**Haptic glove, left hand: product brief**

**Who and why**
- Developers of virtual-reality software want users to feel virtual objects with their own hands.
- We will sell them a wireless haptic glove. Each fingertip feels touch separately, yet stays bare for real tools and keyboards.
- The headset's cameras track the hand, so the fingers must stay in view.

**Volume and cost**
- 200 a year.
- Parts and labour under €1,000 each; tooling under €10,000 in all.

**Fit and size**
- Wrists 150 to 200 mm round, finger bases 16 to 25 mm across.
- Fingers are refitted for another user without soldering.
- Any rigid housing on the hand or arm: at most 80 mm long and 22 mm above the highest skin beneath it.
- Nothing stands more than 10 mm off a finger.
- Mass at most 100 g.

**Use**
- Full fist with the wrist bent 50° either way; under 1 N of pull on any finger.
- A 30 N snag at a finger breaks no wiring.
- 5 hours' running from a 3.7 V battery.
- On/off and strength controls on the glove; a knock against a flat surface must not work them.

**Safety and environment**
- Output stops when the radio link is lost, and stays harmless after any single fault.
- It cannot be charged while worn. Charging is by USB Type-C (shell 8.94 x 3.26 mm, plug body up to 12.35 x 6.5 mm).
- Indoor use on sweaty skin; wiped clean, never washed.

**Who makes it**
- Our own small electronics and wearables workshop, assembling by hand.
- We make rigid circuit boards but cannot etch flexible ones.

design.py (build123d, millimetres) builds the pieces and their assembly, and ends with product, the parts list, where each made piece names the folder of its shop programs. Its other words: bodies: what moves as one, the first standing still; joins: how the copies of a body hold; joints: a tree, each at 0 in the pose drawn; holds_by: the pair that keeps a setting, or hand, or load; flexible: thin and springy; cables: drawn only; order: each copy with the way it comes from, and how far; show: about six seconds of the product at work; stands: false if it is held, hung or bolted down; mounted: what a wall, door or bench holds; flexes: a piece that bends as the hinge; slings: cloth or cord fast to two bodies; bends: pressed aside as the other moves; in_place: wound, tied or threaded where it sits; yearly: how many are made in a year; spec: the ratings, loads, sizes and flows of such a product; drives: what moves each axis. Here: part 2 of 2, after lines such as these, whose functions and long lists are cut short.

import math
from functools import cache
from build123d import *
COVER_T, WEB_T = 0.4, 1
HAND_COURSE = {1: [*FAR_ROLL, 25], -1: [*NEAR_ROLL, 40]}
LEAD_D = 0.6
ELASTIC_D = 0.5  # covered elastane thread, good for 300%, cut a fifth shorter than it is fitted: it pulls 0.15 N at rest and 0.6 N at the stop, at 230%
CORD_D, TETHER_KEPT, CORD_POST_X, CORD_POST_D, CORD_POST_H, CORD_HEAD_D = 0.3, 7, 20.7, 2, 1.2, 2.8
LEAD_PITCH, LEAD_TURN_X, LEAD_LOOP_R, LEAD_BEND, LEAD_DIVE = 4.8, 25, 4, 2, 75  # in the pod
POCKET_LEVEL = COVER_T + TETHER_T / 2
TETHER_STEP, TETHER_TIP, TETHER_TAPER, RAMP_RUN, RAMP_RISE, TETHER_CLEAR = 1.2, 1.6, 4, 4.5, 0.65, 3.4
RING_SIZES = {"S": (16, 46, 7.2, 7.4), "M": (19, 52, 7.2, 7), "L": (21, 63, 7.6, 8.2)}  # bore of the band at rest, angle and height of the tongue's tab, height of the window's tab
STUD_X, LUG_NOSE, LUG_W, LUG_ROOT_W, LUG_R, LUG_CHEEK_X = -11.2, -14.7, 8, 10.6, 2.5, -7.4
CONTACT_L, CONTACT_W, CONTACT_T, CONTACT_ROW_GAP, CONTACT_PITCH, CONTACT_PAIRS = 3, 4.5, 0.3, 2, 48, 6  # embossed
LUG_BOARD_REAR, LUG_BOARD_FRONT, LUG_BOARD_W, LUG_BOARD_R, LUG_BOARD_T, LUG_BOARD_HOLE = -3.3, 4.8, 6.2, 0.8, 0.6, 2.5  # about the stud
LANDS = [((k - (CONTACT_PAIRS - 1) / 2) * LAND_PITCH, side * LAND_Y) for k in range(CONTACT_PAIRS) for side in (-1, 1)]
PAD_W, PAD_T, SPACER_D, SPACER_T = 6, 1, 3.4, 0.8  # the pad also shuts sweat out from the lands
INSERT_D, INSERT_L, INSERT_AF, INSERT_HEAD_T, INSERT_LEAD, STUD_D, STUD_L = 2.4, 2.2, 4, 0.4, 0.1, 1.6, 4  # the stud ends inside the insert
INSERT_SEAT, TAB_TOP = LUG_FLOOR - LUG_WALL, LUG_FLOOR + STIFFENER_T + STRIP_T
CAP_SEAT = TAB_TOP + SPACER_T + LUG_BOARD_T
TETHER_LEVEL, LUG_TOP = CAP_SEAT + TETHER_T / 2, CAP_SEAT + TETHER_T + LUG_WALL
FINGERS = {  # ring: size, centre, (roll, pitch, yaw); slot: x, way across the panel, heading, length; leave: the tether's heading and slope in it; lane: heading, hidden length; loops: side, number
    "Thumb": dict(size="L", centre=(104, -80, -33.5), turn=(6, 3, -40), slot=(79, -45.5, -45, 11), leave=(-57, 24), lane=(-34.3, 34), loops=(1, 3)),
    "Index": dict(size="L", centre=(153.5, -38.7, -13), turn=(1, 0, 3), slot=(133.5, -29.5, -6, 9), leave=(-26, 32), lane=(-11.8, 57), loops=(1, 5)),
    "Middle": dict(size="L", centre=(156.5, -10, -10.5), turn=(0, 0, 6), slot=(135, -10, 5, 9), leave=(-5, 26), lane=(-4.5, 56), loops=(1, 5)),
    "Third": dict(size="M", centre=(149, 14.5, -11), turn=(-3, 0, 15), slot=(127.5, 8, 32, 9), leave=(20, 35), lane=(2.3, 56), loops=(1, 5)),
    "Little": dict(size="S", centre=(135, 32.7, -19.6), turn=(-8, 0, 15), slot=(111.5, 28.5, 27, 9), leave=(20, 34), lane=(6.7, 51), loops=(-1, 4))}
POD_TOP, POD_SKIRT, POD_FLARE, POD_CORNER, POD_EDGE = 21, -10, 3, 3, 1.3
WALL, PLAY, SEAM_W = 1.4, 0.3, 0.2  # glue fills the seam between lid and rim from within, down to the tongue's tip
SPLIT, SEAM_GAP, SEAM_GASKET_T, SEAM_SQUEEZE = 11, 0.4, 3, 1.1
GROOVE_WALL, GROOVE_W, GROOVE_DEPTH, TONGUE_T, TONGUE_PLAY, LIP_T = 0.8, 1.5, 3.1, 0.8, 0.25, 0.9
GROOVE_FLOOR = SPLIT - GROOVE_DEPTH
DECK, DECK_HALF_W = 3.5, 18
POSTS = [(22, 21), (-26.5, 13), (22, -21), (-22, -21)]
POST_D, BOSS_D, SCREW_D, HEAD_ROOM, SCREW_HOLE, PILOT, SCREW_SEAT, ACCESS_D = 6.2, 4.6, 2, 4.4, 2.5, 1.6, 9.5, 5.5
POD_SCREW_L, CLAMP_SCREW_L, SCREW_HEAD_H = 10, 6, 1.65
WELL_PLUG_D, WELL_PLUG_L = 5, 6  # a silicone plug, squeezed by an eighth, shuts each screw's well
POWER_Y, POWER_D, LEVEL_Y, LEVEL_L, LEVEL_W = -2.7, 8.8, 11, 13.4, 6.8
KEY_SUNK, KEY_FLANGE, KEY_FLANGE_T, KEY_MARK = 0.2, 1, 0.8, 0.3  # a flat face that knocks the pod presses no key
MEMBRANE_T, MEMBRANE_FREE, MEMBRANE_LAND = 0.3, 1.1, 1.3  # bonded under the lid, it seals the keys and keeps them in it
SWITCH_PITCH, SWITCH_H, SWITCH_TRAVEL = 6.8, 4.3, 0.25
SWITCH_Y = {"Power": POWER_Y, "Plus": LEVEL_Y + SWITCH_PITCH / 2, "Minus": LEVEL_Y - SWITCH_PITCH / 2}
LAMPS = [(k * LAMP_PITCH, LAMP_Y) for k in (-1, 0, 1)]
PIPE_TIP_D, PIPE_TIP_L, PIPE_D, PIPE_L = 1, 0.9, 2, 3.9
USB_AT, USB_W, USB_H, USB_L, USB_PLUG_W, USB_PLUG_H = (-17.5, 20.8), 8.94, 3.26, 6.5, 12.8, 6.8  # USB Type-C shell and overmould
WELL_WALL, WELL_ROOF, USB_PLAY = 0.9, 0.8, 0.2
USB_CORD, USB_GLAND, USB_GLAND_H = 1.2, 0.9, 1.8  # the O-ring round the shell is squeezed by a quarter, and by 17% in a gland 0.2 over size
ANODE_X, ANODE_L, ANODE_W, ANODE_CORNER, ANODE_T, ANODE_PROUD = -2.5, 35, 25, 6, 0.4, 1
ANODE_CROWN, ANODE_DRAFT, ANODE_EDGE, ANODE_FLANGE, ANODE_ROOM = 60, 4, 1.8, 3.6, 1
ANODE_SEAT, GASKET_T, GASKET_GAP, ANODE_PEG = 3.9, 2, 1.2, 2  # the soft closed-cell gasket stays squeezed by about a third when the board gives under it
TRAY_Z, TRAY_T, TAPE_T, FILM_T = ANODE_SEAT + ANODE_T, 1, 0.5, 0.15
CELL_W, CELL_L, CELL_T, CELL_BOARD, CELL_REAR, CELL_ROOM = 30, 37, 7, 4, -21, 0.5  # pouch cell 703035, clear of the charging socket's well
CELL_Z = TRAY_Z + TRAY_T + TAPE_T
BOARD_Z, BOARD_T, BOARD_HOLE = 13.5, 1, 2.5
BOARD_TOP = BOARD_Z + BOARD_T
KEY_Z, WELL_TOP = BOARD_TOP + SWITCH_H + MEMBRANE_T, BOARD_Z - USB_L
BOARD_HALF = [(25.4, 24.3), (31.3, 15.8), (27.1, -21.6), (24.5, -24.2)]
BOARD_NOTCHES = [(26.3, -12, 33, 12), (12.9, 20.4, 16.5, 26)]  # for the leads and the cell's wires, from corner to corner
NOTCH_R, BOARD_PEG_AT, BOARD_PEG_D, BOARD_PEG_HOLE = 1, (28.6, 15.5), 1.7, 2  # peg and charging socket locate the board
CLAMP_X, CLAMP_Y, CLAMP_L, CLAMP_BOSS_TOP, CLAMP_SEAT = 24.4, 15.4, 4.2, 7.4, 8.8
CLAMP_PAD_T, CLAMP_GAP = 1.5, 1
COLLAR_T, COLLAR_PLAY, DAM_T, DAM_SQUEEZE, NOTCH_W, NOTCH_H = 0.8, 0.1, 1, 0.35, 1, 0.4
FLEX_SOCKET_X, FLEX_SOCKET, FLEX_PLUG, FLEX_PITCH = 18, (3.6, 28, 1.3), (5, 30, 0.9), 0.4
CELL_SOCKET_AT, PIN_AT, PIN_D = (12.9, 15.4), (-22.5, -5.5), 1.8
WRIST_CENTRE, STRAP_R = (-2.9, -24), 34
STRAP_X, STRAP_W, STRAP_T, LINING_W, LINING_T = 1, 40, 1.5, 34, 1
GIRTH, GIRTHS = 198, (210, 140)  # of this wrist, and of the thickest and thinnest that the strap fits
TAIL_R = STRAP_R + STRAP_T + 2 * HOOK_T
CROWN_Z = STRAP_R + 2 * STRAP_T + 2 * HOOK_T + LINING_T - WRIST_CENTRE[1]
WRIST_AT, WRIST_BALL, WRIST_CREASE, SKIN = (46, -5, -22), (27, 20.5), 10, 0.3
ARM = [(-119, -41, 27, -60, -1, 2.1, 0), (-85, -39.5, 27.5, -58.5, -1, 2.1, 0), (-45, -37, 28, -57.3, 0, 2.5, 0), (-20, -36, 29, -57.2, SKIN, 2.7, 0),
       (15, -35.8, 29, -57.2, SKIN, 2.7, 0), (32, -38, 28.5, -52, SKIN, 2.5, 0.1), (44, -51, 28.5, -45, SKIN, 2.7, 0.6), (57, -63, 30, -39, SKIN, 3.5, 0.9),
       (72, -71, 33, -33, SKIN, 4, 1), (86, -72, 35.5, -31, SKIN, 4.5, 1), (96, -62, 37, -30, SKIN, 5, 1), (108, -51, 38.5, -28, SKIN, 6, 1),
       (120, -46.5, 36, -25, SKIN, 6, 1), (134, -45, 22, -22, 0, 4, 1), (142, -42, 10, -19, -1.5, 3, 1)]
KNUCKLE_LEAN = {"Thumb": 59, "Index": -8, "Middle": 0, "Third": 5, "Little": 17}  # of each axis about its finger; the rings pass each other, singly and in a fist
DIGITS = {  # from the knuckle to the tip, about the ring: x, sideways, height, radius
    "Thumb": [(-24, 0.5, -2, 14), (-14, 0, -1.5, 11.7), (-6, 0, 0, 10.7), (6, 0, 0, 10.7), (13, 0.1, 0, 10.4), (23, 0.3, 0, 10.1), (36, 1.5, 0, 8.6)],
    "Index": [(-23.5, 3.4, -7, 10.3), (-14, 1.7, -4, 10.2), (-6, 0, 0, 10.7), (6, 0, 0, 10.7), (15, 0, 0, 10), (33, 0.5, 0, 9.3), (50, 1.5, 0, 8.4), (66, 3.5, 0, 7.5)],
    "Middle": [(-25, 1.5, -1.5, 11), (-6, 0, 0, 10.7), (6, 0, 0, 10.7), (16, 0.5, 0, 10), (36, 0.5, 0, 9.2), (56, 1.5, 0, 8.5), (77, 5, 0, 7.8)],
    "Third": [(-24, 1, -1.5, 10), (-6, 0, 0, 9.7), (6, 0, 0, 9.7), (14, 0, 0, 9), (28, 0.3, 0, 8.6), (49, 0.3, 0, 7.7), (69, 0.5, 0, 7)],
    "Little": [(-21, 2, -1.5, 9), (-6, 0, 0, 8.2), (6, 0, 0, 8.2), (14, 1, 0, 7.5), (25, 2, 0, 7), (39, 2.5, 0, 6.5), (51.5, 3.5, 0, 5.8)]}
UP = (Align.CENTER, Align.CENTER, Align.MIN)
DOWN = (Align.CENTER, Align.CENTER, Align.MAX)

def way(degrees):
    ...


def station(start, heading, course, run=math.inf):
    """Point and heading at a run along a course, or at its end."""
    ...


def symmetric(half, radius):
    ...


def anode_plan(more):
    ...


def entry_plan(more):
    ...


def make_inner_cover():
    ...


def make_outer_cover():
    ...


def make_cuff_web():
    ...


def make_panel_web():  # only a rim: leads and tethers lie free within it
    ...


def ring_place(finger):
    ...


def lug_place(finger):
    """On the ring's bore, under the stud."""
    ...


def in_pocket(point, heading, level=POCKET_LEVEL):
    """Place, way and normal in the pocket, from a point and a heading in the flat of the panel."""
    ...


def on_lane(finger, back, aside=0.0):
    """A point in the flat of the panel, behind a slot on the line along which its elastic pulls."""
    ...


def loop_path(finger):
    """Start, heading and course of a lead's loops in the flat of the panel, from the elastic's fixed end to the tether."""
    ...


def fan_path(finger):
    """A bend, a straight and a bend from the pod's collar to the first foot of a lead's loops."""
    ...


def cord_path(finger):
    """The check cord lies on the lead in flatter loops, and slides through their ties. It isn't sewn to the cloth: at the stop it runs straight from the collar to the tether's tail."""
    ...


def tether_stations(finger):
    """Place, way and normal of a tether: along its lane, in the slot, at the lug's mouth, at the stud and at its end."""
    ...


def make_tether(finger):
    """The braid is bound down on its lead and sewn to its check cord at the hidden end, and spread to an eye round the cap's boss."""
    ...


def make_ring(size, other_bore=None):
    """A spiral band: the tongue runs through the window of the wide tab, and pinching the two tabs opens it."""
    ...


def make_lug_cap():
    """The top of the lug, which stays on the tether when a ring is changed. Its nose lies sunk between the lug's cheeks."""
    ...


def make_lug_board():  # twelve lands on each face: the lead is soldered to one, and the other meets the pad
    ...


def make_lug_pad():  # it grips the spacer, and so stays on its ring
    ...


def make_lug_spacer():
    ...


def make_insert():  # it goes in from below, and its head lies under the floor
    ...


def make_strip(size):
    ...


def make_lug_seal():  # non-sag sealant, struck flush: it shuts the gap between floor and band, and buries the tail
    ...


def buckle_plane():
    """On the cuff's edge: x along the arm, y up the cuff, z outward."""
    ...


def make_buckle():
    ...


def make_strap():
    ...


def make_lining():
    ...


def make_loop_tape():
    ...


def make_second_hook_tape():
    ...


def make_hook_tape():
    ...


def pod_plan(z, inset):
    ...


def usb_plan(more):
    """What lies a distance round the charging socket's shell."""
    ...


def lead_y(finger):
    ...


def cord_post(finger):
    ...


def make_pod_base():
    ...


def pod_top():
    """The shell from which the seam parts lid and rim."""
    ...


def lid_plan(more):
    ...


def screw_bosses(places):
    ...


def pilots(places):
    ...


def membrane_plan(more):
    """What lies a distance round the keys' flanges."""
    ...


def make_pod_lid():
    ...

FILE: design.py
def make_pod_rim():
    with BuildPart() as rim:
        add(pod_top())
        with BuildSketch():
            add(lid_plan(SEAM_W / 2))
        extrude(amount=POD_TOP + 1, mode=Mode.SUBTRACT)
        add(screw_bosses(POSTS[2:]))
        add(pilots(POSTS[2:]), mode=Mode.SUBTRACT)
    return rim.part


def make_seam_gasket():
    with BuildPart() as gasket:
        with BuildSketch():
            add(pod_plan(GROOVE_FLOOR + SEAM_GASKET_T / 2, GROOVE_WALL))
            add(pod_plan(GROOVE_FLOOR + SEAM_GASKET_T / 2, GROOVE_WALL + GROOVE_W), mode=Mode.SUBTRACT)
        extrude(amount=SEAM_GASKET_T)
    return gasket.part


def make_power_key():
    top = POD_TOP - KEY_SUNK - KEY_Z
    with BuildPart() as key:
        Cylinder(POWER_D / 2, top, align=UP)
        fillet(key.edges().sort_by(Axis.Z)[-1], 0.6)
        Cylinder(POWER_D / 2 + KEY_FLANGE, KEY_FLANGE_T, align=UP)
        with BuildSketch(Plane.XY.offset(top)):  # a ring that the finger finds by touch
            Circle(2.7)
            Circle(2.1, mode=Mode.SUBTRACT)
        extrude(amount=-KEY_MARK, mode=Mode.SUBTRACT)
    return key.part


def make_level_key(plus):
    """One half of the oblong key, about its switch; the round end points to +y."""
    top = POD_TOP - KEY_SUNK - KEY_Z
    with BuildPart() as key:
        with BuildSketch():
            with Locations((0, -SWITCH_PITCH / 2)):
                SlotOverall(LEVEL_L, LEVEL_W, rotation=90)
        extrude(amount=top)
        fillet(key.edges().group_by(Axis.Z)[-1], 0.6)
        with BuildSketch():
            with Locations((0, -SWITCH_PITCH / 2)):
                SlotOverall(LEVEL_L + 2 * KEY_FLANGE, LEVEL_W + 2 * KEY_FLANGE, rotation=90)
        extrude(amount=KEY_FLANGE_T)
        split(bisect_by=Plane.XZ.offset(SWITCH_PITCH / 2 - PLAY / 2), keep=Keep.BOTTOM)
        with BuildSketch(Plane.XY.offset(top)):  # marks that the finger finds by touch
            with Locations((0, -0.4)):
                Rectangle(3.4, 0.6)
                if plus:
                    Rectangle(0.6, 3.4)
        extrude(amount=-KEY_MARK, mode=Mode.SUBTRACT)
    return key.part


def make_key_membrane():
    with BuildPart() as membrane:
        with BuildSketch():
            add(membrane_plan(MEMBRANE_FREE + MEMBRANE_LAND))
        extrude(amount=MEMBRANE_T)
    return membrane.part


def make_light_pipe():
    with BuildPart() as pipe:
        Cylinder(PIPE_D / 2, PIPE_L, align=DOWN)
        Cylinder(PIPE_TIP_D / 2, PIPE_TIP_L, align=UP)
    return pipe.part


def anode_form(inset):
    """The anode's dish, solid: its outside, or the punch that lies an inset within it."""
    depth = ANODE_SEAT + ANODE_PROUD + 3
    with BuildPart(mode=Mode.PRIVATE) as dish:
        with BuildSketch(Plane.XY.offset(ANODE_SEAT + inset)):
            add(anode_plan(0.3 - inset))
        extrude(amount=-depth, taper=ANODE_DRAFT)
        with Locations((0, 0, -ANODE_PROUD - ANODE_CROWN)):
            Cylinder(ANODE_CROWN + inset, 2 * ANODE_L, rotation=(0, 90, 0), mode=Mode.SUBTRACT)
        fillet(max(dish.faces().filter_by(GeomType.CYLINDER), key=lambda f: f.area).edges(), ANODE_EDGE - inset)
        with BuildSketch(Plane.XY.offset(ANODE_SEAT + inset)):
            add(anode_plan(2 * ANODE_FLANGE + inset))
        extrude(amount=2)
        fillet([f for f in dish.faces() if f.inner_wires()][0].inner_wires()[0].edges(), 2 * ANODE_T + inset)
    return dish.part


def make_anode():
    with BuildPart() as anode:
        add(anode_form(0))
        add(anode_form(ANODE_T), mode=Mode.SUBTRACT)
        with BuildSketch():
            add(anode_plan(ANODE_FLANGE))
        extrude(amount=TRAY_Z + 0.5, both=True, mode=Mode.INTERSECT)
    return anode.part


def make_anode_gasket():
    with BuildPart() as gasket:
        with BuildSketch():
            add(anode_plan(ANODE_FLANGE))
            add(anode_plan(ANODE_ROOM + 0.1), mode=Mode.SUBTRACT)
        extrude(amount=GASKET_T)
    return gasket.part


def make_cell_tray():  # the board presses it on the anode's flange
    inside = CELL_W + 2 * CELL_ROOM
    with BuildPart() as tray:
        with BuildSketch():
            with Locations((0, CELL_REAR + CELL_L / 2 - CELL_ROOM)):
                RectangleRounded(inside + 2 * TRAY_T, CELL_L, 3)
            RectangleRounded(ANODE_L + 2 * ANODE_ROOM, ANODE_W - 6, 1)
        extrude(amount=TRAY_T)
        with GridLocations(inside + TRAY_T, 0, 2, 1):
            Box(TRAY_T, ANODE_W + 2, BOARD_Z - TRAY_Z, align=UP)
        with BuildSketch():  # this spigot locates it in the anode
            add(anode_plan(0.2 - ANODE_T - PLAY))
            add(anode_plan(-1.5), mode=Mode.SUBTRACT)
        extrude(amount=-2)
    return tray.part


def make_cell_tape():
    with BuildPart() as tape:
        with BuildSketch():
            RectangleRounded(CELL_W - 6, CELL_L - 10, 2)
        extrude(amount=TAPE_T)
    return tape.part


def make_insulator():
    with BuildPart() as sheet:
        with BuildSketch():
            RectangleRounded(CELL_W, CELL_L, 2)
        extrude(amount=FILM_T)
    return sheet.part


def make_flex_clamp():
    with BuildPart() as clamp:
        with Locations((0, 0, CLAMP_SEAT)):
            Box(CLAMP_L, 2 * (CLAMP_Y - CLAMP_L / 2 - PLAY), CLAMP_SEAT - DECK - CLAMP_GAP, align=DOWN)
        with BuildSketch(Plane.XY.offset(CLAMP_BOSS_TOP)):
            SlotCenterToCenter(2 * CLAMP_Y, CLAMP_L, rotation=90)
            with GridLocations(0, 2 * CLAMP_Y, 1, 2):
                Circle(SCREW_HOLE / 2, mode=Mode.SUBTRACT)
        extrude(amount=CLAMP_SEAT - CLAMP_BOSS_TOP)
    return clamp.part


def make_clamp_pad():
    with BuildPart() as pad:
        with BuildSketch():
            RectangleRounded(CLAMP_L, len(FINGERS) * LEAD_PITCH, 0.5)
        extrude(amount=CLAMP_PAD_T)
    return pad.part


def make_lead_dam():
    with BuildPart() as dam:
        with BuildSketch():
            add(entry_plan(COLLAR_T))
        extrude(amount=DAM_T)
    return dam.part


def make_potting():  # poured on the dam, round the leads and into the cords
    with BuildPart() as potting:
        with BuildSketch(Plane.XY.offset(COVER_T + DAM_T)):
            add(entry_plan(0))
        extrude(amount=DECK - COVER_T - DAM_T)
    return potting.part


def board_plan():
    with BuildSketch(mode=Mode.PRIVATE) as plan:
        add(symmetric(BOARD_HALF, 0))
        for x0, y0, x1, y1 in BOARD_NOTCHES:
            with Locations(((x0 + x1) / 2, (y0 + y1) / 2)):
                RectangleRounded(x1 - x0, y1 - y0, NOTCH_R, mode=Mode.SUBTRACT)
    return plan.sketch


def make_board():
    with BuildPart() as board:
        with BuildSketch():
            add(board_plan())
            with Locations(*POSTS):
                Circle(BOARD_HOLE / 2, mode=Mode.SUBTRACT)
            with Locations(BOARD_PEG_AT):
                Circle(BOARD_PEG_HOLE / 2, mode=Mode.SUBTRACT)
        extrude(amount=BOARD_T)
    return board.part


# ---------------------------------------------------------------- bought parts

def make_tapping_screw(length):
    with BuildPart() as screw:
        with BuildSketch(Plane.XZ):
            Polygon((0, -length), (0.2, -length), (SCREW_D / 2, 1.6 - length), (SCREW_D / 2, 0), (1.9, 0), (1.9, 0.95), (1.3, SCREW_HEAD_H), (0, SCREW_HEAD_H), align=None)
        revolve()
        with Locations(*[Location((0, 0, SCREW_HEAD_H), (0, 0, a)) for a in (0, 90)]):
            Box(2, 0.45, 1.8, mode=Mode.SUBTRACT)
    return screw.part


def make_stud():
    with BuildPart() as stud:
        Cylinder(1.6, 1.3, align=UP)
        fillet(stud.edges().sort_by(Axis.Z)[-1], 0.9)
        Cylinder(STUD_D / 2, STUD_L, align=DOWN)
        chamfer(stud.edges().sort_by(Axis.Z)[0], 0.2)
        with Locations(*[Location((0, 0, 1.3), (0, 0, a)) for a in (0, 90)]):
            Box(1.4, 0.3, 1.2, mode=Mode.SUBTRACT)
    return stud.part


def make_well_plug():
    with BuildPart() as plug:
        Cylinder(WELL_PLUG_D / 2, WELL_PLUG_L, align=DOWN)
        chamfer(plug.edges().sort_by(Axis.Z)[-1], 0.6)
    return plug.part


def make_cell():
    with BuildPart() as cell:
        Box(CELL_W, CELL_L - CELL_BOARD, CELL_T, align=(Align.CENTER, Align.MIN, Align.MIN))
        fillet(cell.edges().filter_by(Axis.Y), 1.5)
        with Locations((0, CELL_L - CELL_BOARD / 2, CELL_T / 2)):  # protection board under tape
            Box(CELL_W - 1.5, CELL_BOARD, CELL_T - 1)
    return cell.part


def make_switch_body():
    with BuildPart() as body:
        Box(6, 6, 3.5, align=UP)
        with GridLocations(7.5, 4.5, 2, 2):
            Box(1.5, 0.7, 0.3, align=UP)
        with Locations((0, 0, 3.5)):
            Cylinder(1.85, 2.1, mode=Mode.SUBTRACT)
    return body.part


def make_switch_button():
    with BuildPart() as button:
        with Locations((0, 0, SWITCH_H)):
            Cylinder(1.75, 1.6, align=DOWN)
        chamfer(button.edges().sort_by(Axis.Z)[-1], 0.15)
    return button.part


def make_flex_socket():
    with BuildPart() as socket:
        Box(*FLEX_SOCKET, align=UP)
        with Locations((0, 0, FLEX_SOCKET[2])):
            Box(1.6, FLEX_SOCKET[1] - 3, 1, align=DOWN, mode=Mode.SUBTRACT)
    return socket.part


def make_flex_plug():
    with BuildPart() as plug:
        Box(*FLEX_PLUG, align=UP)
        Box(1.63, FLEX_SOCKET[1] - 3, 1, align=DOWN)
    return plug.part


def make_usb_socket():
    """It hangs under the board; its shell is seamless and potted at the back."""
    with BuildPart() as socket:
        with BuildSketch():
            add(usb_plan(0))
        extrude(amount=USB_L)
        chamfer(socket.edges().group_by(Axis.Z)[0], 0.15)
        with BuildSketch():  # USB Type-C mouth and tongue
            SlotOverall(8.34, 2.56)
            Rectangle(6.69, 0.7, mode=Mode.SUBTRACT)
        extrude(amount=USB_L - 0.8, mode=Mode.SUBTRACT)
    return socket.part


def make_usb_seal():  # the O-ring as it lies round the shell
    with BuildPart() as seal:
        with BuildSketch(Plane.YZ):
            with Locations(((USB_H + USB_CORD) / 2, 0)):
                Circle(USB_CORD / 2)
        sweep(path=usb_plan(USB_CORD / 2).wire())
    return seal.part


def make_usb_bung():
    with BuildPart() as bung:
        with BuildSketch():
            SlotOverall(8.4, 2.62)
            Rectangle(6.8, 0.9, mode=Mode.SUBTRACT)
        extrude(amount=4)
        with BuildSketch():
            SlotOverall(11, 5)
        extrude(amount=-1.2)
        Box(6, 1.2, WELL_TOP, align=DOWN)  # grip
    return bung.part


def make_cell_socket():
    with BuildPart() as socket:
        Box(4, 4.3, 2.9, align=UP)
        with Locations((0, 0.7, 1.6)):
            Box(3, 2.9, 1.8, mode=Mode.SUBTRACT)
    return socket.part


def make_cell_plug():
    with BuildPart() as plug:
        with Locations((0, 0.7, 1.6)):
            Box(3.03, 2.9, 1.8)
        with Locations((0, 3.15, 1.5)):
            Box(4, 2, 2.6)
    return plug.part


def make_contact_pin():
    with BuildPart() as pin:
        Cylinder(PIN_D / 2, 7, align=DOWN)
        Cylinder(0.5, BOARD_Z - TRAY_Z, align=DOWN)
        fillet(pin.edges().sort_by(Axis.Z)[0], 0.3)
    return pin.part


# ---------------------------------------------------------------- the wearer's hand

def evenly(rows, count):
    """Rows at even steps along smooth curves through the given ones."""
    steps = [math.hypot(b[0] - a[0], max(abs(v - u) for u, v in zip(a[1:5], b[1:5]))) for a, b in zip(rows, rows[1:])]
    rates = [[(v - u) / h for u, v in zip(a, b)] for a, b, h in zip(rows, rows[1:], steps)]
    slopes = [rates[0], *([2 * p * q / (p + q) if p * q > 0 else 0 for p, q in zip(a, b)] for a, b in zip(rates, rates[1:])), rates[-1]]
    for i in range(count):
        run, k = i * sum(steps) / (count - 1), 0
        while k < len(steps) - 1 and run > steps[k]:
            run, k = run - steps[k], k + 1
        t, h = run / steps[k], steps[k]
        yield [(1 + 2 * t) * (1 - t) ** 2 * a + t * t * (3 - 2 * t) * b + t * (1 - t) * h * ((1 - t) * p - t * q) for a, b, p, q in zip(rows[k], rows[k + 1], slopes[k], slopes[k + 1])]


def arch(y):
    """Height of the panel's underside at a place across the hand."""
    course, run = [*HAND_COURSE[1 if y > 0 else -1], 40], abs(y)
    for _ in range(4):
        point, _ = station((0, 0), 0, course, run)
        run += abs(y) - point.X
    return point.Y


def flesh(rows, start, end, count=36):
    """A smooth limb along x through rows; start and end close it with domes of that depth."""
    def dome(row, depth):
        x, y0, y1, z0, z1, *rest = row
        y, z = (y0 + y1) / 2, (z0 + z1) / 2
        return [(x + depth * math.sqrt(1 - f * f), y + (y0 - y) * f, y + (y1 - y) * f, z + (z0 - z) * f, z + (z1 - z) * f, *rest) for f in (0.95, 0.8, 0.6, 0.35, 0.1) if depth]

    def section(x, y0, y1, z0, z1, full, arched):
        points = []
        for turn in (way(270 + k * 18) for k in range(20)):
            turn *= (abs(turn.X) ** full + abs(turn.Y) ** full) ** (-1 / full) if turn.Y > 0 else 1
            y = (y0 + y1 + (y1 - y0) * turn.X) / 2
            points.append((x, y, (z0 + z1 + (z1 - z0) * turn.Y) / 2 + (arched and arched * arch(y))))
        return Face(Wire([Edge.make_spline(points, periodic=True, parameters=list(range(21)))]))

    with BuildPart(mode=Mode.PRIVATE) as limb:
        loft([section(*row) for row in evenly([*dome(rows[0], -start)[::-1], *rows, *dome(rows[-1], end)], count)])
    return limb.part


def make_digit(finger):
    rows = DIGITS[finger]
    return flesh([(x, y - r, y + r, z - r, z + r, 2, 0) for x, y, z, r in rows], rows[0][3], 1.3 * rows[-1][3], 44)


@cache
def arm():
    return flesh(ARM, 6, 5, 60)


def wrist_ball():
    with BuildPart(mode=Mode.PRIVATE) as ball:
        with BuildSketch(Plane(WRIST_AT)):
            Ellipse(*WRIST_BALL[::-1])
            split(bisect_by=Plane.YZ)
        revolve(axis=Axis(WRIST_AT, (0, 1, 0)))
    return ball.part


def make_forearm():
    with BuildPart() as forearm:
        add(arm())
        split(bisect_by=Plane.YZ.offset(WRIST_AT[0]), keep=Keep.BOTTOM)
        add(wrist_ball(), mode=Mode.SUBTRACT)
    return forearm.part


def make_palm():
    with BuildPart() as palm:
        add(arm())
        split(bisect_by=Plane.YZ.offset(WRIST_AT[0]), keep=Keep.TOP)
        split(bisect_by=Plane(Vector(WRIST_AT) - Vector(0, 0, WRIST_CREASE), z_dir=(1, 0, 1)), keep=Keep.TOP)
        add(wrist_ball())
        with Locations(knuckle("Thumb")):
            Sphere(DIGITS["Thumb"][0][3] - 1, mode=Mode.SUBTRACT)
    return palm.part


def knuckle(finger):
    return ring_place(finger) * Pos(DIGITS[finger][0][:3])


if __name__ == "__main__":
    worn = Pos(0, 0, CROWN_Z)
    ring_at = {finger: worn * ring_place(finger) for finger in FINGERS}
    lug_at = [worn * lug_place(finger) for finger in FINGERS]
    rings, strips = ({size: make(size) for size in RING_SIZES} for make in (make_ring, make_strip))
    cap, stud, insert, pipe, well_plug = make_lug_cap(), make_stud(), make_insert(), make_light_pipe(), make_well_plug()
    lug_board, lug_pad, lug_spacer, lug_seal = make_lug_board(), make_lug_pad(), make_lug_spacer(), make_lug_seal()
    pod_screw, clamp_screw = make_tapping_screw(POD_SCREW_L), make_tapping_screw(CLAMP_SCREW_L)
    switch_body, switch_button = make_switch_body(), make_switch_button()
    assembly = Compound(children=[
        worn * make_inner_cover(),  # Inner cover-1
        worn * make_cuff_web(),  # Cuff web-1
        worn * make_panel_web(),  # Panel web-1
        worn * make_outer_cover(),  # Outer cover-1
        worn * Pos(STRAP_X, 0, 0) * make_buckle(),  # Buckle-1
        worn * Pos(STRAP_X, 0, 0) * make_strap(),  # Strap-1
        worn * Pos(STRAP_X, 0, 0) * make_lining(),  # Strap lining-1
        worn * Pos(STRAP_X, 0, 0) * make_loop_tape(),  # Loop tape-1
        worn * Pos(STRAP_X, 0, 0) * make_hook_tape(),  # Hook tape-1
        worn * Pos(STRAP_X, 0, 0) * make_second_hook_tape(),  # Second hook tape-1
        worn * make_pod_base(),  # Pod base-1
        worn * Pos(0, 0, GROOVE_FLOOR - SEAM_SQUEEZE / 2) * make_seam_gasket(),  # Seam gasket-1
        worn * make_pod_lid(),  # Pod lid-1
        worn * make_pod_rim(),  # Pod rim-1
        *[worn * Pos(x, y, SCREW_SEAT) * Rot(180, 0, 0) * pod_screw for x, y in POSTS],  # Pod screw
        *[worn * Pos(x, y, SCREW_SEAT - SCREW_HEAD_H) * well_plug for x, y in POSTS],  # Screw plug
        worn * Pos(0, POWER_Y, KEY_Z) * make_power_key(),  # Power key-1
        worn * Pos(0, SWITCH_Y["Plus"], KEY_Z) * make_level_key(True),  # Plus key-1
        worn * Pos(0, SWITCH_Y["Minus"], KEY_Z) * Rot(0, 0, 180) * make_level_key(False),  # Minus key-1
        worn * Pos(0, 0, KEY_Z - MEMBRANE_T) * make_key_membrane(),  # Key membrane-1
        *[worn * Pos(x, y, POD_TOP - WALL) * pipe for x, y in LAMPS],  # Light pipe
        worn * Pos(ANODE_X, 0, ANODE_SEAT - (GASKET_GAP + GASKET_T) / 2) * make_anode_gasket(),  # Anode gasket-1
        worn * Pos(ANODE_X, 0, 0) * make_anode(),  # Anode-1
        worn * Pos(ANODE_X, 0, TRAY_Z) * make_cell_tray(),  # Cell tray-1
        worn * Pos(ANODE_X, CELL_REAR + (CELL_L - CELL_BOARD) / 2, TRAY_Z + TRAY_T) * make_cell_tape(),  # Cell tape-1
        worn * Pos(ANODE_X, CELL_REAR, CELL_Z) * make_cell(),  # Cell-1
        worn * Pos(ANODE_X, CELL_REAR + CELL_L / 2, BOARD_Z - FILM_T) * make_insulator(),  # Insulating sheet-1
        worn * Pos(0, 0, COVER_T) * make_lead_dam(),  # Lead dam-1
        worn * make_potting(),  # Potting-1
        worn * Pos(CLAMP_X, 0, DECK) * make_clamp_pad(),  # Clamp pad-1
        worn * Pos(CLAMP_X, 0, 0) * make_flex_clamp(),  # Flex clamp-1
        *[worn * Pos(CLAMP_X, side * CLAMP_Y, CLAMP_SEAT) * clamp_screw for side in (1, -1)],  # Clamp screw
        worn * Pos(0, 0, BOARD_Z) * make_board(),  # Stimulation board-1
        *[worn * Pos(0, y, BOARD_TOP) * switch_body for y in SWITCH_Y.values()],  # Switch body
        *[worn * Pos(0, y, BOARD_TOP) * switch_button for y in SWITCH_Y.values()],  # Switch button
        worn * Pos(FLEX_SOCKET_X, 0, BOARD_TOP) * make_flex_socket(),  # Flex socket-1
        worn * Pos(FLEX_SOCKET_X, 0, BOARD_TOP + FLEX_SOCKET[2]) * make_flex_plug(),  # Flex plug-1
        worn * Pos(*CELL_SOCKET_AT, BOARD_TOP) * make_cell_socket(),  # Cell socket-1
        worn * Pos(*CELL_SOCKET_AT, BOARD_TOP) * make_cell_plug(),  # Cell plug-1
        worn * Pos(*USB_AT, WELL_TOP) * make_usb_socket(),  # USB socket-1
        worn * Pos(*USB_AT, WELL_TOP + WELL_ROOF + USB_CORD / 2) * make_usb_seal(),  # USB seal-1
        worn * Pos(*USB_AT, WELL_TOP) * make_usb_bung(),  # USB bung-1
        worn * Pos(*PIN_AT, BOARD_Z) * make_contact_pin(),  # Anode pin-1
        *[ring_at[finger] * rings["L"] for finger in ("Thumb", "Index", "Middle")],  # Ring L
        ring_at["Third"] * rings["M"],  # Ring M-1
        ring_at["Little"] * rings["S"],  # Ring S-1
        *[ring_at[finger] * strips["L"] for finger in ("Thumb", "Index", "Middle")],  # Electrode strip L
        ring_at["Third"] * strips["M"],  # Electrode strip M-1
        ring_at["Little"] * strips["S"],  # Electrode strip S-1
        *[place * Pos(-STUD_X, 0, 0) * cap for place in lug_at],  # Lug cap
        *[place * Pos(0, 0, LUG_TOP) * stud for place in lug_at],  # Stud
        *[place * Pos(0, 0, INSERT_SEAT) * insert for place in lug_at],  # Stud insert
        *[place * Pos(0, 0, CAP_SEAT - LUG_BOARD_T) * lug_board for place in lug_at],  # Lug board
        *[place * Pos(0, 0, TAB_TOP) * lug_spacer for place in lug_at],  # Lug spacer
        *[place * Pos(0, 0, TAB_TOP - (PAD_T - SPACER_T) / 2) * lug_pad for place in lug_at],  # Lug pad
        *[place * Pos(-STUD_X, 0, 0) * lug_seal for place in lug_at],  # Lug seal
        worn * make_tether("Thumb"),  # Tether thumb-1
        worn * make_tether("Index"),  # Tether index-1
        worn * make_tether("Middle"),  # Tether middle-1
        worn * make_tether("Third"),  # Tether third-1
        worn * make_tether("Little"),  # Tether little-1
        worn * make_forearm(),  # Forearm-1
        worn * make_palm(),  # Palm-1
        ring_at["Thumb"] * make_digit("Thumb"),  # Thumb-1
        ring_at["Index"] * make_digit("Index"),  # Index finger-1
        ring_at["Middle"] * make_digit("Middle"),  # Middle finger-1
        ring_at["Third"] * make_digit("Third"),  # Third finger-1
        ring_at["Little"] * make_digit("Little"),  # Little finger-1
    ])


NYLON, KNIT, FILM = "#1c1c1e plastic", "black fabric", "#c27a1a plastic"
HAND = {"bought": "poseable foam display hand, left", "prop": True, "material": "foam", "finish": "#dde2f0 plastic"}
DIGIT_NAMES = {"Thumb": "Thumb", "Index": "Index finger", "Middle": "Middle finger", "Third": "Third finger", "Little": "Little finger"}

GLOVE_GRAMS, HAND_GRAMS = 95, {"Forearm": 42, "Palm": 18, **{name: 2.4 for name in DIGIT_NAMES.values()}}
RING_COPIES = {"Thumb": "L-1", "Index": "L-2", "Middle": "L-3", "Third": "M-1", "Little": "S-1"}
PER_RING = 2 * CONTACT_PAIRS
HARNESS = ["Inner cover-1", "Panel web-1", "Outer cover-1"]


def made(name, material, finish, **more):
    return {name: {"folder": name.lower().replace(" ", "_"), "material": material, "finish": finish, **more}}


def copies(name, count, first=1):
    return [f"{name}-{k}" for k in range(first, first + count)]


def ring_copies(finger):
    """Band, strip, insert, spacer, pad and seal of one ring."""
    k = list(FINGERS).index(finger) + 1
    return [f"Ring {RING_COPIES[finger]}", f"Electrode strip {RING_COPIES[finger]}", f"Stud insert-{k}", f"Lug spacer-{k}", f"Lug pad-{k}", f"Lug seal-{k}"]


def tether_copies(finger):
    """A tether, and the board, cap and stud at its end."""
    k = list(FINGERS).index(finger) + 1
    return [f"Tether {finger.lower()}-1", f"Lug board-{k}", f"Lug cap-{k}", f"Stud-{k}"]


def worn_at(x, y, z):
    return [x, y, z + CROWN_Z]


def ring_joins(finger):
    band, strip, insert, spacer, pad, seal = ring_copies(finger)
    tether, lead_board, cap, stud = tether_copies(finger)
    # The tether slides on the inner cover, held by its elastic and its check cord
    # Only the stud joins a ring to its tether; the glue on insert and spacer keeps them with the ring while the stud is out
    return [[strip, band, "glue"], [seal, band, "glue"], [insert, band, "glue"], [spacer, insert, "glue"], [band, f"{DIGIT_NAMES[finger]}-1", "clamp"],
            [lead_board, cap, "glue"], [tether, cap, "glue"], [tether, "Inner cover-1", "rests"]]


def knuckle_joint(finger):
    place = Plane(knuckle(finger))
    lean = way(KNUCKLE_LEAN[finger])
    axis, turn = place.y_dir * lean.X + place.z_dir * lean.Y, [-15, 45] if finger == "Thumb" else [0, 90]
    return {"name": finger.lower(), "type": "hinge", "on": "hand", "moves": finger.lower(), "at": worn_at(*place.origin), "axis": axis, "range": turn, "holds_by": "hand"}


def cable(d, finish, points):
    """A cable from rows of body, place and way."""
    return {"d": d, "finish": finish, "through": [[body, worn_at(*at), Vector(go).normalized()] for body, at, go in points]}


def cell_lead(k, finish):
    """One wire from the cell's protection board, up through the board's notch, to its plug."""
    x, y = CELL_SOCKET_AT[0] + 0.5 - k, CELL_SOCKET_AT[1] + 4.15
    low, high = CELL_Z + CELL_T - 2.5, BOARD_TOP + 1.5
    return cable(0.8, finish, [("harness", (x - 3, CELL_REAR + CELL_L, low), (0, 1, 0)), ("harness", (x + 1.5, y + 3.2, (low + high) / 2), (1, 0, 4)), ("harness", (x, y, high), (-1, -4, 0))])


def pocket_points(marks, level=POCKET_LEVEL):
    return [("hand" if point.X > WRIST_AT[0] else "harness", *in_pocket(point, heading, level)[:2]) for point, heading in marks]


def out_of_pod(finger, aside, level, path):
    """Along the deck under the clamp, down through the potting, out between collar and dam, and round the loops."""
    y, (start, heading, course), (collar, _, fan) = lead_y(finger) + aside, path, fan_path(finger)
    swerve = [station(collar + Vector(0, aside), 0, fan[:k]) for k in (1, 2) if abs(fan[0][1]) > 45]
    dive = [CLAMP_L, (LEAD_BEND, -LEAD_DIVE), (LEAD_BEND, LEAD_DIVE)]
    in_pod = [station((CLAMP_X - CLAMP_L / 2, DECK + LEAD_D / 2), 0, dive[:k]) for k in range(len(dive) + 1)]
    return [*[("harness", (point.X, y, point.Y), (way(angle).X, 0, way(angle).Y)) for point, angle in in_pod],
            *pocket_points([*swerve, *(station(start, heading, course[:k]) for k in range(len(course)))], level)]


def lead(finger):
    """From the plug, down through the board's notch, out of the pod and along the tether to its board."""
    plug = FLEX_SOCKET_X + FLEX_PLUG[0] / 2, BOARD_TOP + FLEX_SOCKET[2] + FLEX_PLUG[2] / 2
    turn = (plug[1] - DECK - LEAD_D / 2) / 2 - LEAD_LOOP_R
    riser = [LEAD_TURN_X - plug[0], (turn, -90), (turn, -90), LEAD_TURN_X - CLAMP_X + CLAMP_L / 2, (LEAD_LOOP_R, 90)]
    *hidden, (mouth, aim, _) = tether_stations(finger)[:-2]
    return cable(LEAD_D, "black plastic", [
        *[("harness", (point.X, lead_y(finger), point.Y), (way(angle).X, 0, way(angle).Y)) for point, angle in (station(plug, 0, riser[:k]) for k in range(len(riser) + 1))],
        *out_of_pod(finger, 0, POCKET_LEVEL, loop_path(finger)),
        *[("hand", place, along) for place, along, _ in hidden], *[(finger.lower(), mouth + aim * run, aim) for run in (0, TETHER_CLEAR + LANDS[0][0])]])


def check_cord(finger):
    """From its hitch round the post, beside the lead, to the tether's tail."""
    hitch = [("harness", cord_post(finger) + way(angle) * (CORD_POST_D + CORD_D) / 2 + Vector(0, 0, LEAD_D / 2), way(angle + 90)) for angle in (0, 90, 180)]
    apart = (LEAD_D + CORD_D) / 2
    return cable(CORD_D, "#d8c050 fabric", [*hitch, *out_of_pod(finger, apart, POCKET_LEVEL + apart, cord_path(finger)), ("hand", *tether_stations(finger)[0][:2])])


def elastic(finger):
    """Sewn to the inner cover with the lead's first foot, and to the hidden end of the tether."""
    (heading, hidden), side = FINGERS[finger]["lane"], FINGERS[finger]["loops"][0]
    aside = -side * (LEAD_D + ELASTIC_D) / 2
    start, end = loop_path(finger)[0] + way(heading + 90) * aside, on_lane(finger, hidden, aside)
    return cable(ELASTIC_D, "black rubber", pocket_points((start + (end - start) * k / 8, heading) for k in range(9)))


def put(names, come, travel):
    return {"put": [names] if isinstance(names, str) else names, "from": come, "travel": travel}


def ring_steps(finger):
    """The strip's tab is threaded up through the lug and laid on its floor, where the insert pins it. The ring, tested by itself, is then screwed to its tether."""
    band, strip, insert, spacer, pad, seal = ring_copies(finger)
    tether, lead_board, cap, stud = tether_copies(finger)
    along, up = Plane(ring_place(finger)).x_dir, Plane(ring_place(finger)).z_dir
    return [put(cap, up, 10),
            {"group": f"{finger} ring", "steps": [
                {"put": [band]}, {"put": [strip], "in_place": "threaded"}, put(insert, -up, 8), put(spacer, up, 8), {"put": [seal], "in_place": "poured"}, put(pad, up, 8)]},
            {"put": [f"@{finger} ring"], "path": [up * -LUG_TOP, along * 30]}, put(stud, up, 12)]


ABOVE, BELOW = [0, 0, 1], [0, 0, -1]
POD = ["Pod base-1", "Seam gasket-1", "Pod lid-1", "Pod rim-1", *copies("Pod screw", 4), *copies("Screw plug", 4), *copies("Light pipe", 3), "Anode gasket-1", "Anode-1", "Cell tray-1", "Cell tape-1",
       "Cell-1", "Insulating sheet-1", "Lead dam-1", "Potting-1", "Clamp pad-1", "Flex clamp-1", *copies("Clamp screw", 2), "Stimulation board-1", *copies("Switch body", 3),
       "Flex socket-1", "Flex plug-1", "Cell socket-1", "Cell plug-1", "USB socket-1", "USB seal-1", "USB bung-1", "Anode pin-1", "Key membrane-1"]
TETHERS = [tether_copies(finger)[0] for finger in FINGERS]
SWITCH = "tactile switch 6 x 6 x 4.3, surface mount, 3.1 N"
product = {
    "name": "Haptic glove",
    "yearly": 200,
    "pieces": {
        **made("Inner cover", "fabric", KNIT), **made("Outer cover", "fabric", KNIT), **made("Cuff web", "fabric", KNIT), **made("Panel web", "fabric", KNIT),
        **made("Buckle", "PA12", NYLON), **made("Strap", "fabric", KNIT), **made("Strap lining", "felt", "#2a2a2c felt"),
        **made("Loop tape", "fabric", KNIT), **made("Hook tape", "fabric", KNIT), **made("Second hook tape", "fabric", KNIT),
        **{k: v for name in ("Pod base", "Pod lid", "Pod rim", "Power key", "Plus key", "Minus key", "Cell tray", "Flex clamp", "Lug cap")
           for k, v in made(name, "PA12", NYLON).items()},
        **{k: v for name in ("Seam gasket", "Anode gasket", "Clamp pad", "Lead dam") for k, v in made(name, "foam", "black foam").items()},
        **made("Key membrane", "rubber EPDM", "black rubber"),
        **made("Light pipe", "acrylic", "clear"), **made("Anode", "stainless steel 316", "stainless steel"),
        **made("Cell tape", "foam", "white foam"), **made("Insulating sheet", "PET", "white plastic"),
        **made("Stimulation board", "FR4", "green"), **made("Lug board", "FR4", "black"), **made("Stud insert", "stainless steel 303", "stainless steel"),
        **{k: v for size in RING_SIZES for k, v in made(f"Ring {size}", "PA12", NYLON, flexible=True).items()},
        **{f"Electrode strip {size}": {"bought": f"polyimide flex circuit {size}, two layers, 12 gold-plated contacts, 100 V, with stiffener and transfer tape",
                                       "material": "polyimide", "finish": FILM, "flexible": True, "grams": 0.2} for size in RING_SIZES},
        **{f"Tether {finger.lower()}": {"bought": "flat tubular polyester braid 4 mm, cut to length", "material": "fabric", "finish": "#202022 fabric", "grams": 0.1} for finger in FINGERS},
        "Lug pad": {"bought": "z-axis conductive silicone sheet 1 mm, gold wires at 0.1 mm pitch, punched", "material": "silicone", "finish": "grey rubber", "grams": 0.04},
        "Lug spacer": {"bought": "insulating spacer washer 2.5 x 3.4 x 0.8, glass-epoxy, thickness +-0.02", "material": "FR4", "finish": "#c8c090 plastic", "grams": 0.006},
        "Lug seal": {"bought": "non-sag polyurethane sealant", "material": "polyurethane", "finish": "black rubber", "grams": 0.02},
        "Screw plug": {"bought": "silicone blanking plug 5 x 6, 50 Shore A", "material": "silicone", "finish": "black rubber", "grams": 0.13},
        "USB seal": {"bought": "silicone O-ring 6.5 x 1.2, 50 Shore A", "material": "silicone", "finish": "black rubber", "grams": 0.03},
        "Pod screw": {"bought": f"TAPPING 2x{POD_SCREW_L}", "finish": "stainless steel"},
        "Clamp screw": {"bought": f"TAPPING 2x{CLAMP_SCREW_L}", "finish": "stainless steel"},
        "Stud": {"bought": f"ISO7045 M1.6x{STUD_L}", "finish": "stainless steel"},
        "Potting": {"bought": "flexible polyurethane potting compound", "material": "polyurethane", "finish": "black rubber", "grams": 0.13},
        "Cell": {"bought": "lithium pouch cell 703035, 3.7 V, 0.7 Ah, with protection board", "material": "cell in aluminium foil", "finish": "aluminium", "grams": 14},
        "Switch body": {"bought": SWITCH, "material": "pa6", "finish": "black plastic", "grams": 0.25},
        "Switch button": {"bought": SWITCH, "material": "pom", "finish": "grey plastic", "grams": 0.025},
        "Flex socket": {"bought": "fine-wire receptacle I-PEX CABLINE-UM, 60 ways at 0.4 mm, 100 V", "material": "pa6", "finish": "stainless steel", "grams": 0.4},
        "Flex plug": {"bought": "fine-wire plug I-PEX CABLINE-UM, 60 ways, keyed, AWG 36 to 46, 100 V", "material": "pa6", "finish": "stainless steel", "grams": 0.4},
        "USB socket": {"bought": "upright USB Type-C socket, 6.5 high, sealed, seamless shell", "material": "stainless steel", "finish": "stainless steel", "grams": 0.6},
        "USB bung": {"bought": "silicone dust plug for USB Type-C", "material": "silicone", "finish": "black rubber", "grams": 0.15},
        "Cell socket": {"bought": "JST SH socket SM02B-SRSS-TB, 2 pins, 1 A", "material": "pa6", "finish": "#e8e0c8 plastic", "grams": 0.06},
        "Cell plug": {"bought": "JST SH plug SHR-02V-S-B, keyed, 1 A", "material": "pa6", "finish": "white plastic", "grams": 0.04},
        "Anode pin": {"bought": "spring-loaded contact pin 1.8 x 10, 9.2 at work, 0.8 N", "material": "brass", "finish": "gold", "grams": 0.14},
        **{name: {**HAND, "grams": grams} for name, grams in HAND_GRAMS.items()}},
    "bodies": {
        "forearm": ["Forearm-1"],
        "harness": [*HARNESS, *POD, *TETHERS, "Cuff web-1", "Buckle-1", "Strap-1", "Strap lining-1", "Loop tape-1", "Second hook tape-1"],
        "strap end": ["Hook tape-1"],
        "hand": ["Palm-1"],
        **{finger.lower(): [f"{DIGIT_NAMES[finger]}-1", *ring_copies(finger), *tether_copies(finger)[1:]] for finger in FINGERS},
        **{f"{key.lower()} key": [f"{key} key-1", f"Switch button-{k}"] for k, key in enumerate(SWITCH_Y, 1)}},
    "joins": [
        *[[f"{cover} cover-1", f"{web} web-1", "glue"] for cover in ("Inner", "Outer") for web in ("Cuff", "Panel")],
        ["Inner cover-1", "Palm-1", "rests"], ["Inner cover-1", "Forearm-1", "rests"],
        ["Buckle-1", "Outer cover-1", "sew"], ["Buckle-1", "Inner cover-1", "sew"], ["Strap-1", "Outer cover-1", "sew"],
        ["Strap lining-1", "Strap-1", "sew"], ["Loop tape-1", "Strap-1", "sew"], ["Hook tape-1", "Strap-1", "sew"], ["Second hook tape-1", "Strap-1", "sew"],
        ["Pod base-1", "Outer cover-1", "glue"], ["Pod rim-1", "Pod lid-1", "glue"], ["Potting-1", "Pod base-1", "glue"], ["Clamp pad-1", "Flex clamp-1", "glue"],
        ["Lead dam-1", "Inner cover-1", "glue"], *[[plug, "Pod base-1", "press"] for plug in copies("Screw plug", 4)],
        ["Cell tape-1", "Cell tray-1", "glue"], ["Cell-1", "Cell tape-1", "glue"],  # cell and tray lift out together, and are renewed as one
        ["Insulating sheet-1", "Stimulation board-1", "glue"],
        *[[part, "Stimulation board-1", "solder"] for part in (*copies("Switch body", 3), "Flex socket-1", "Cell socket-1", "USB socket-1", "Anode pin-1")],
        ["Cell plug-1", "Cell socket-1", "press"], ["Flex plug-1", "Flex socket-1", "press"], ["USB bung-1", "USB socket-1", "press"],  # friction locks that a fingernail parts
        ["Key membrane-1", "Pod lid-1", "glue"],
        *[[pipe, "Pod lid-1", "glue"] for pipe in copies("Light pipe", 3)],
        *[join for finger in FINGERS for join in ring_joins(finger)]],
    "joints": [
        {"name": "cuff", "type": "hinge", "on": "forearm", "moves": "harness", "at": worn_at(STRAP_X, *WRIST_CENTRE), "axis": [1, 0, 0], "range": [-3, 3], "flexes": "Strap lining-1"},
        {"name": "strap", "type": "hinge", "on": "harness", "moves": "strap end", "at": worn_at(STRAP_X, *WRIST_CENTRE), "axis": [1, 0, 0], "flexes": "Strap-1",
         "range": [round(math.degrees((GIRTH - girth) / TAIL_R)) for girth in GIRTHS], "holds_by": ["Hook tape-1", "Loop tape-1"]},
        # Wrist and knuckles are the wearer's joints, which panel and tethers follow by bending and paying out
        {"name": "wrist", "type": "hinge", "on": "forearm", "moves": "hand", "at": worn_at(*WRIST_AT), "axis": [0, 1, 0], "range": [-60, 60], "holds_by": "hand"},
        *[knuckle_joint(finger) for finger in FINGERS],
        *[{"name": f"{key.lower()} key", "type": "slide", "on": "harness", "moves": f"{key.lower()} key", "at": worn_at(0, y, POD_TOP), "axis": [0, 0, -1], "range": [0, SWITCH_TRAVEL]}
          for key, y in SWITCH_Y.items()]],
    "drives": [],  # the wearer moves every joint
    "slings": [*[[layer, "forearm", "hand"] for layer in HARNESS], *[[tether, "hand", finger.lower()] for tether, finger in zip(TETHERS, FINGERS)]],
    "bends": [["Key membrane-1", f"{key} key-1"] for key in SWITCH_Y],
    "order": [
        {"put": ["Inner cover-1"]}, put(["Cuff web-1", "Panel web-1"], ABOVE, 40), put("Lead dam-1", ABOVE, 20),
        put(TETHERS, ABOVE, 30), *[put(tether_copies(finger)[1], -Plane(ring_place(finger)).z_dir, 10) for finger in FINGERS],  # the loom, with elastics and check cords
        put("Buckle-1", buckle_plane().z_dir, 20), {"put": ["Outer cover-1"], "in_place": "threaded"},
        {"group": "strap", "steps": [{"put": ["Strap-1"]}, *[put(tape, [1, 0, 0], 50) for tape in ("Strap lining-1", "Loop tape-1", "Second hook tape-1", "Hook tape-1")]]},
        {"put": ["@strap"], "in_place": "threaded"},
        *[step for finger in FINGERS for step in ring_steps(finger)],
        # The loom's plug goes endwise through the entry; the base is bonded on with the cuff on a form, and the cords are hitched to length before the pour
        put("Pod base-1", ABOVE, 30), {"put": ["Potting-1"], "in_place": "poured"},
        {"group": "clamp", "steps": [{"put": ["Flex clamp-1"]}, put("Clamp pad-1", BELOW, 10)]}, put("@clamp", ABOVE, 20), put(copies("Clamp screw", 2), ABOVE, 20),
        put("Anode gasket-1", ABOVE, 20), put("Anode-1", ABOVE, 20),
        put("Cell tray-1", ABOVE, 20), put("Cell tape-1", ABOVE, 20), put("Cell-1", ABOVE, 20), put(["Seam gasket-1", "USB seal-1"], ABOVE, 20),
        {"group": "board", "steps": [
            {"put": ["Stimulation board-1"]}, *[put([f"Switch body-{k}", f"Switch button-{k}"], ABOVE, 10) for k in (1, 2, 3)],
            put(["Flex socket-1", "Cell socket-1"], ABOVE, 10), put(["USB socket-1", "Anode pin-1", "Insulating sheet-1"], BELOW, 12)]},
        # The board is laid on its posts, and both plugs go in on its open top; the lid has no wires, and its keys are captive
        put("@board", ABOVE, 25), put("Flex plug-1", ABOVE, 10), {"put": ["Cell plug-1"], "path": [[0, 3, 0], [0, 0, 12]]},
        {"group": "lid", "steps": [
            {"put": ["Pod lid-1"]}, put("Pod rim-1", ABOVE, 20), put(copies("Light pipe", 3), BELOW, 15), *[put(f"{key} key-1", BELOW, 15) for key in SWITCH_Y],
            put("Key membrane-1", BELOW, 15)]},
        put("@lid", ABOVE, 25), put(copies("Pod screw", 4), BELOW, 45), put([*copies("Screw plug", 4), "USB bung-1"], BELOW, 20),
        # The glove is put on with strap and rings open
        put(["Forearm-1", "Palm-1", *[f"{name}-1" for name in DIGIT_NAMES.values()]], [-1, 0, 0], 300)],
    # Rails: the cell gives 3.7 V, 0.1 A through its protection board, two leads, the keyed plug and a 0.5 A fuse; USB Type-C gives 5 V, 0.25 A to the charger, and stops the output.
    # The regulator gives 3.3 V, 30 mA to the radio module, lamps and DAC; one boost converter gives 5 V, 45 mA to the switch arrays and to a second.
    # That one gives 80 V, 1.5 mA; its capacitor gives the pulses of up to 4 mA, which average 0.5 mA on five fingers.
    # The 80 V rail reaches the anode through limiter, series capacitor and the sprung pin. Between pulses the charge flows back through a resistor, which keeps that phase under 4.5 mA too.
    # Each of the 60 contacts reaches its switch through its strip, the lug's pad and board, one wire of its lead, the plug and a 100 nF capacitor of its own, which bars direct current.
    # At the plug a diode leads each wire's static to an 85 V suppressor. A one-shot ends every pulse after 270 us, and resistors hold the switches off and the anode to ground in a reset.
    # The power key, the watchdog or a lost link switch the converter off, and a transistor then empties the rail within 0.1 s.
    "cables": [cell_lead(0, "red plastic"), cell_lead(1, "black plastic"), *[cord(finger) for cord in (lead, elastic, check_cord) for finger in FINGERS]],
    "show": [
        {"move": {"strap": 8, "power key": SWITCH_TRAVEL}, "seconds": 0.5},
        {"move": {"power key": 0, "plus key": SWITCH_TRAVEL}, "light": True, "seconds": 0.4},
        {"move": {"plus key": 0, "index": 40, "thumb": 25}, "seconds": 0.9},
        {"move": {**{finger.lower(): 55 for finger in FINGERS}, "thumb": 35}, "seconds": 1},
        {"move": {"wrist": 30}, "seconds": 1},
        {"move": {**{finger.lower(): 0 for finger in FINGERS}, "wrist": -18}, "seconds": 1.4},
        {"move": {"wrist": 0, "strap": 0}, "seconds": 0.8}],
    "spec": {"grams": GLOVE_GRAMS, "volts": 3.7, "run_hours": 5},
    "stands": False, "mounted": ["Forearm-1"]}
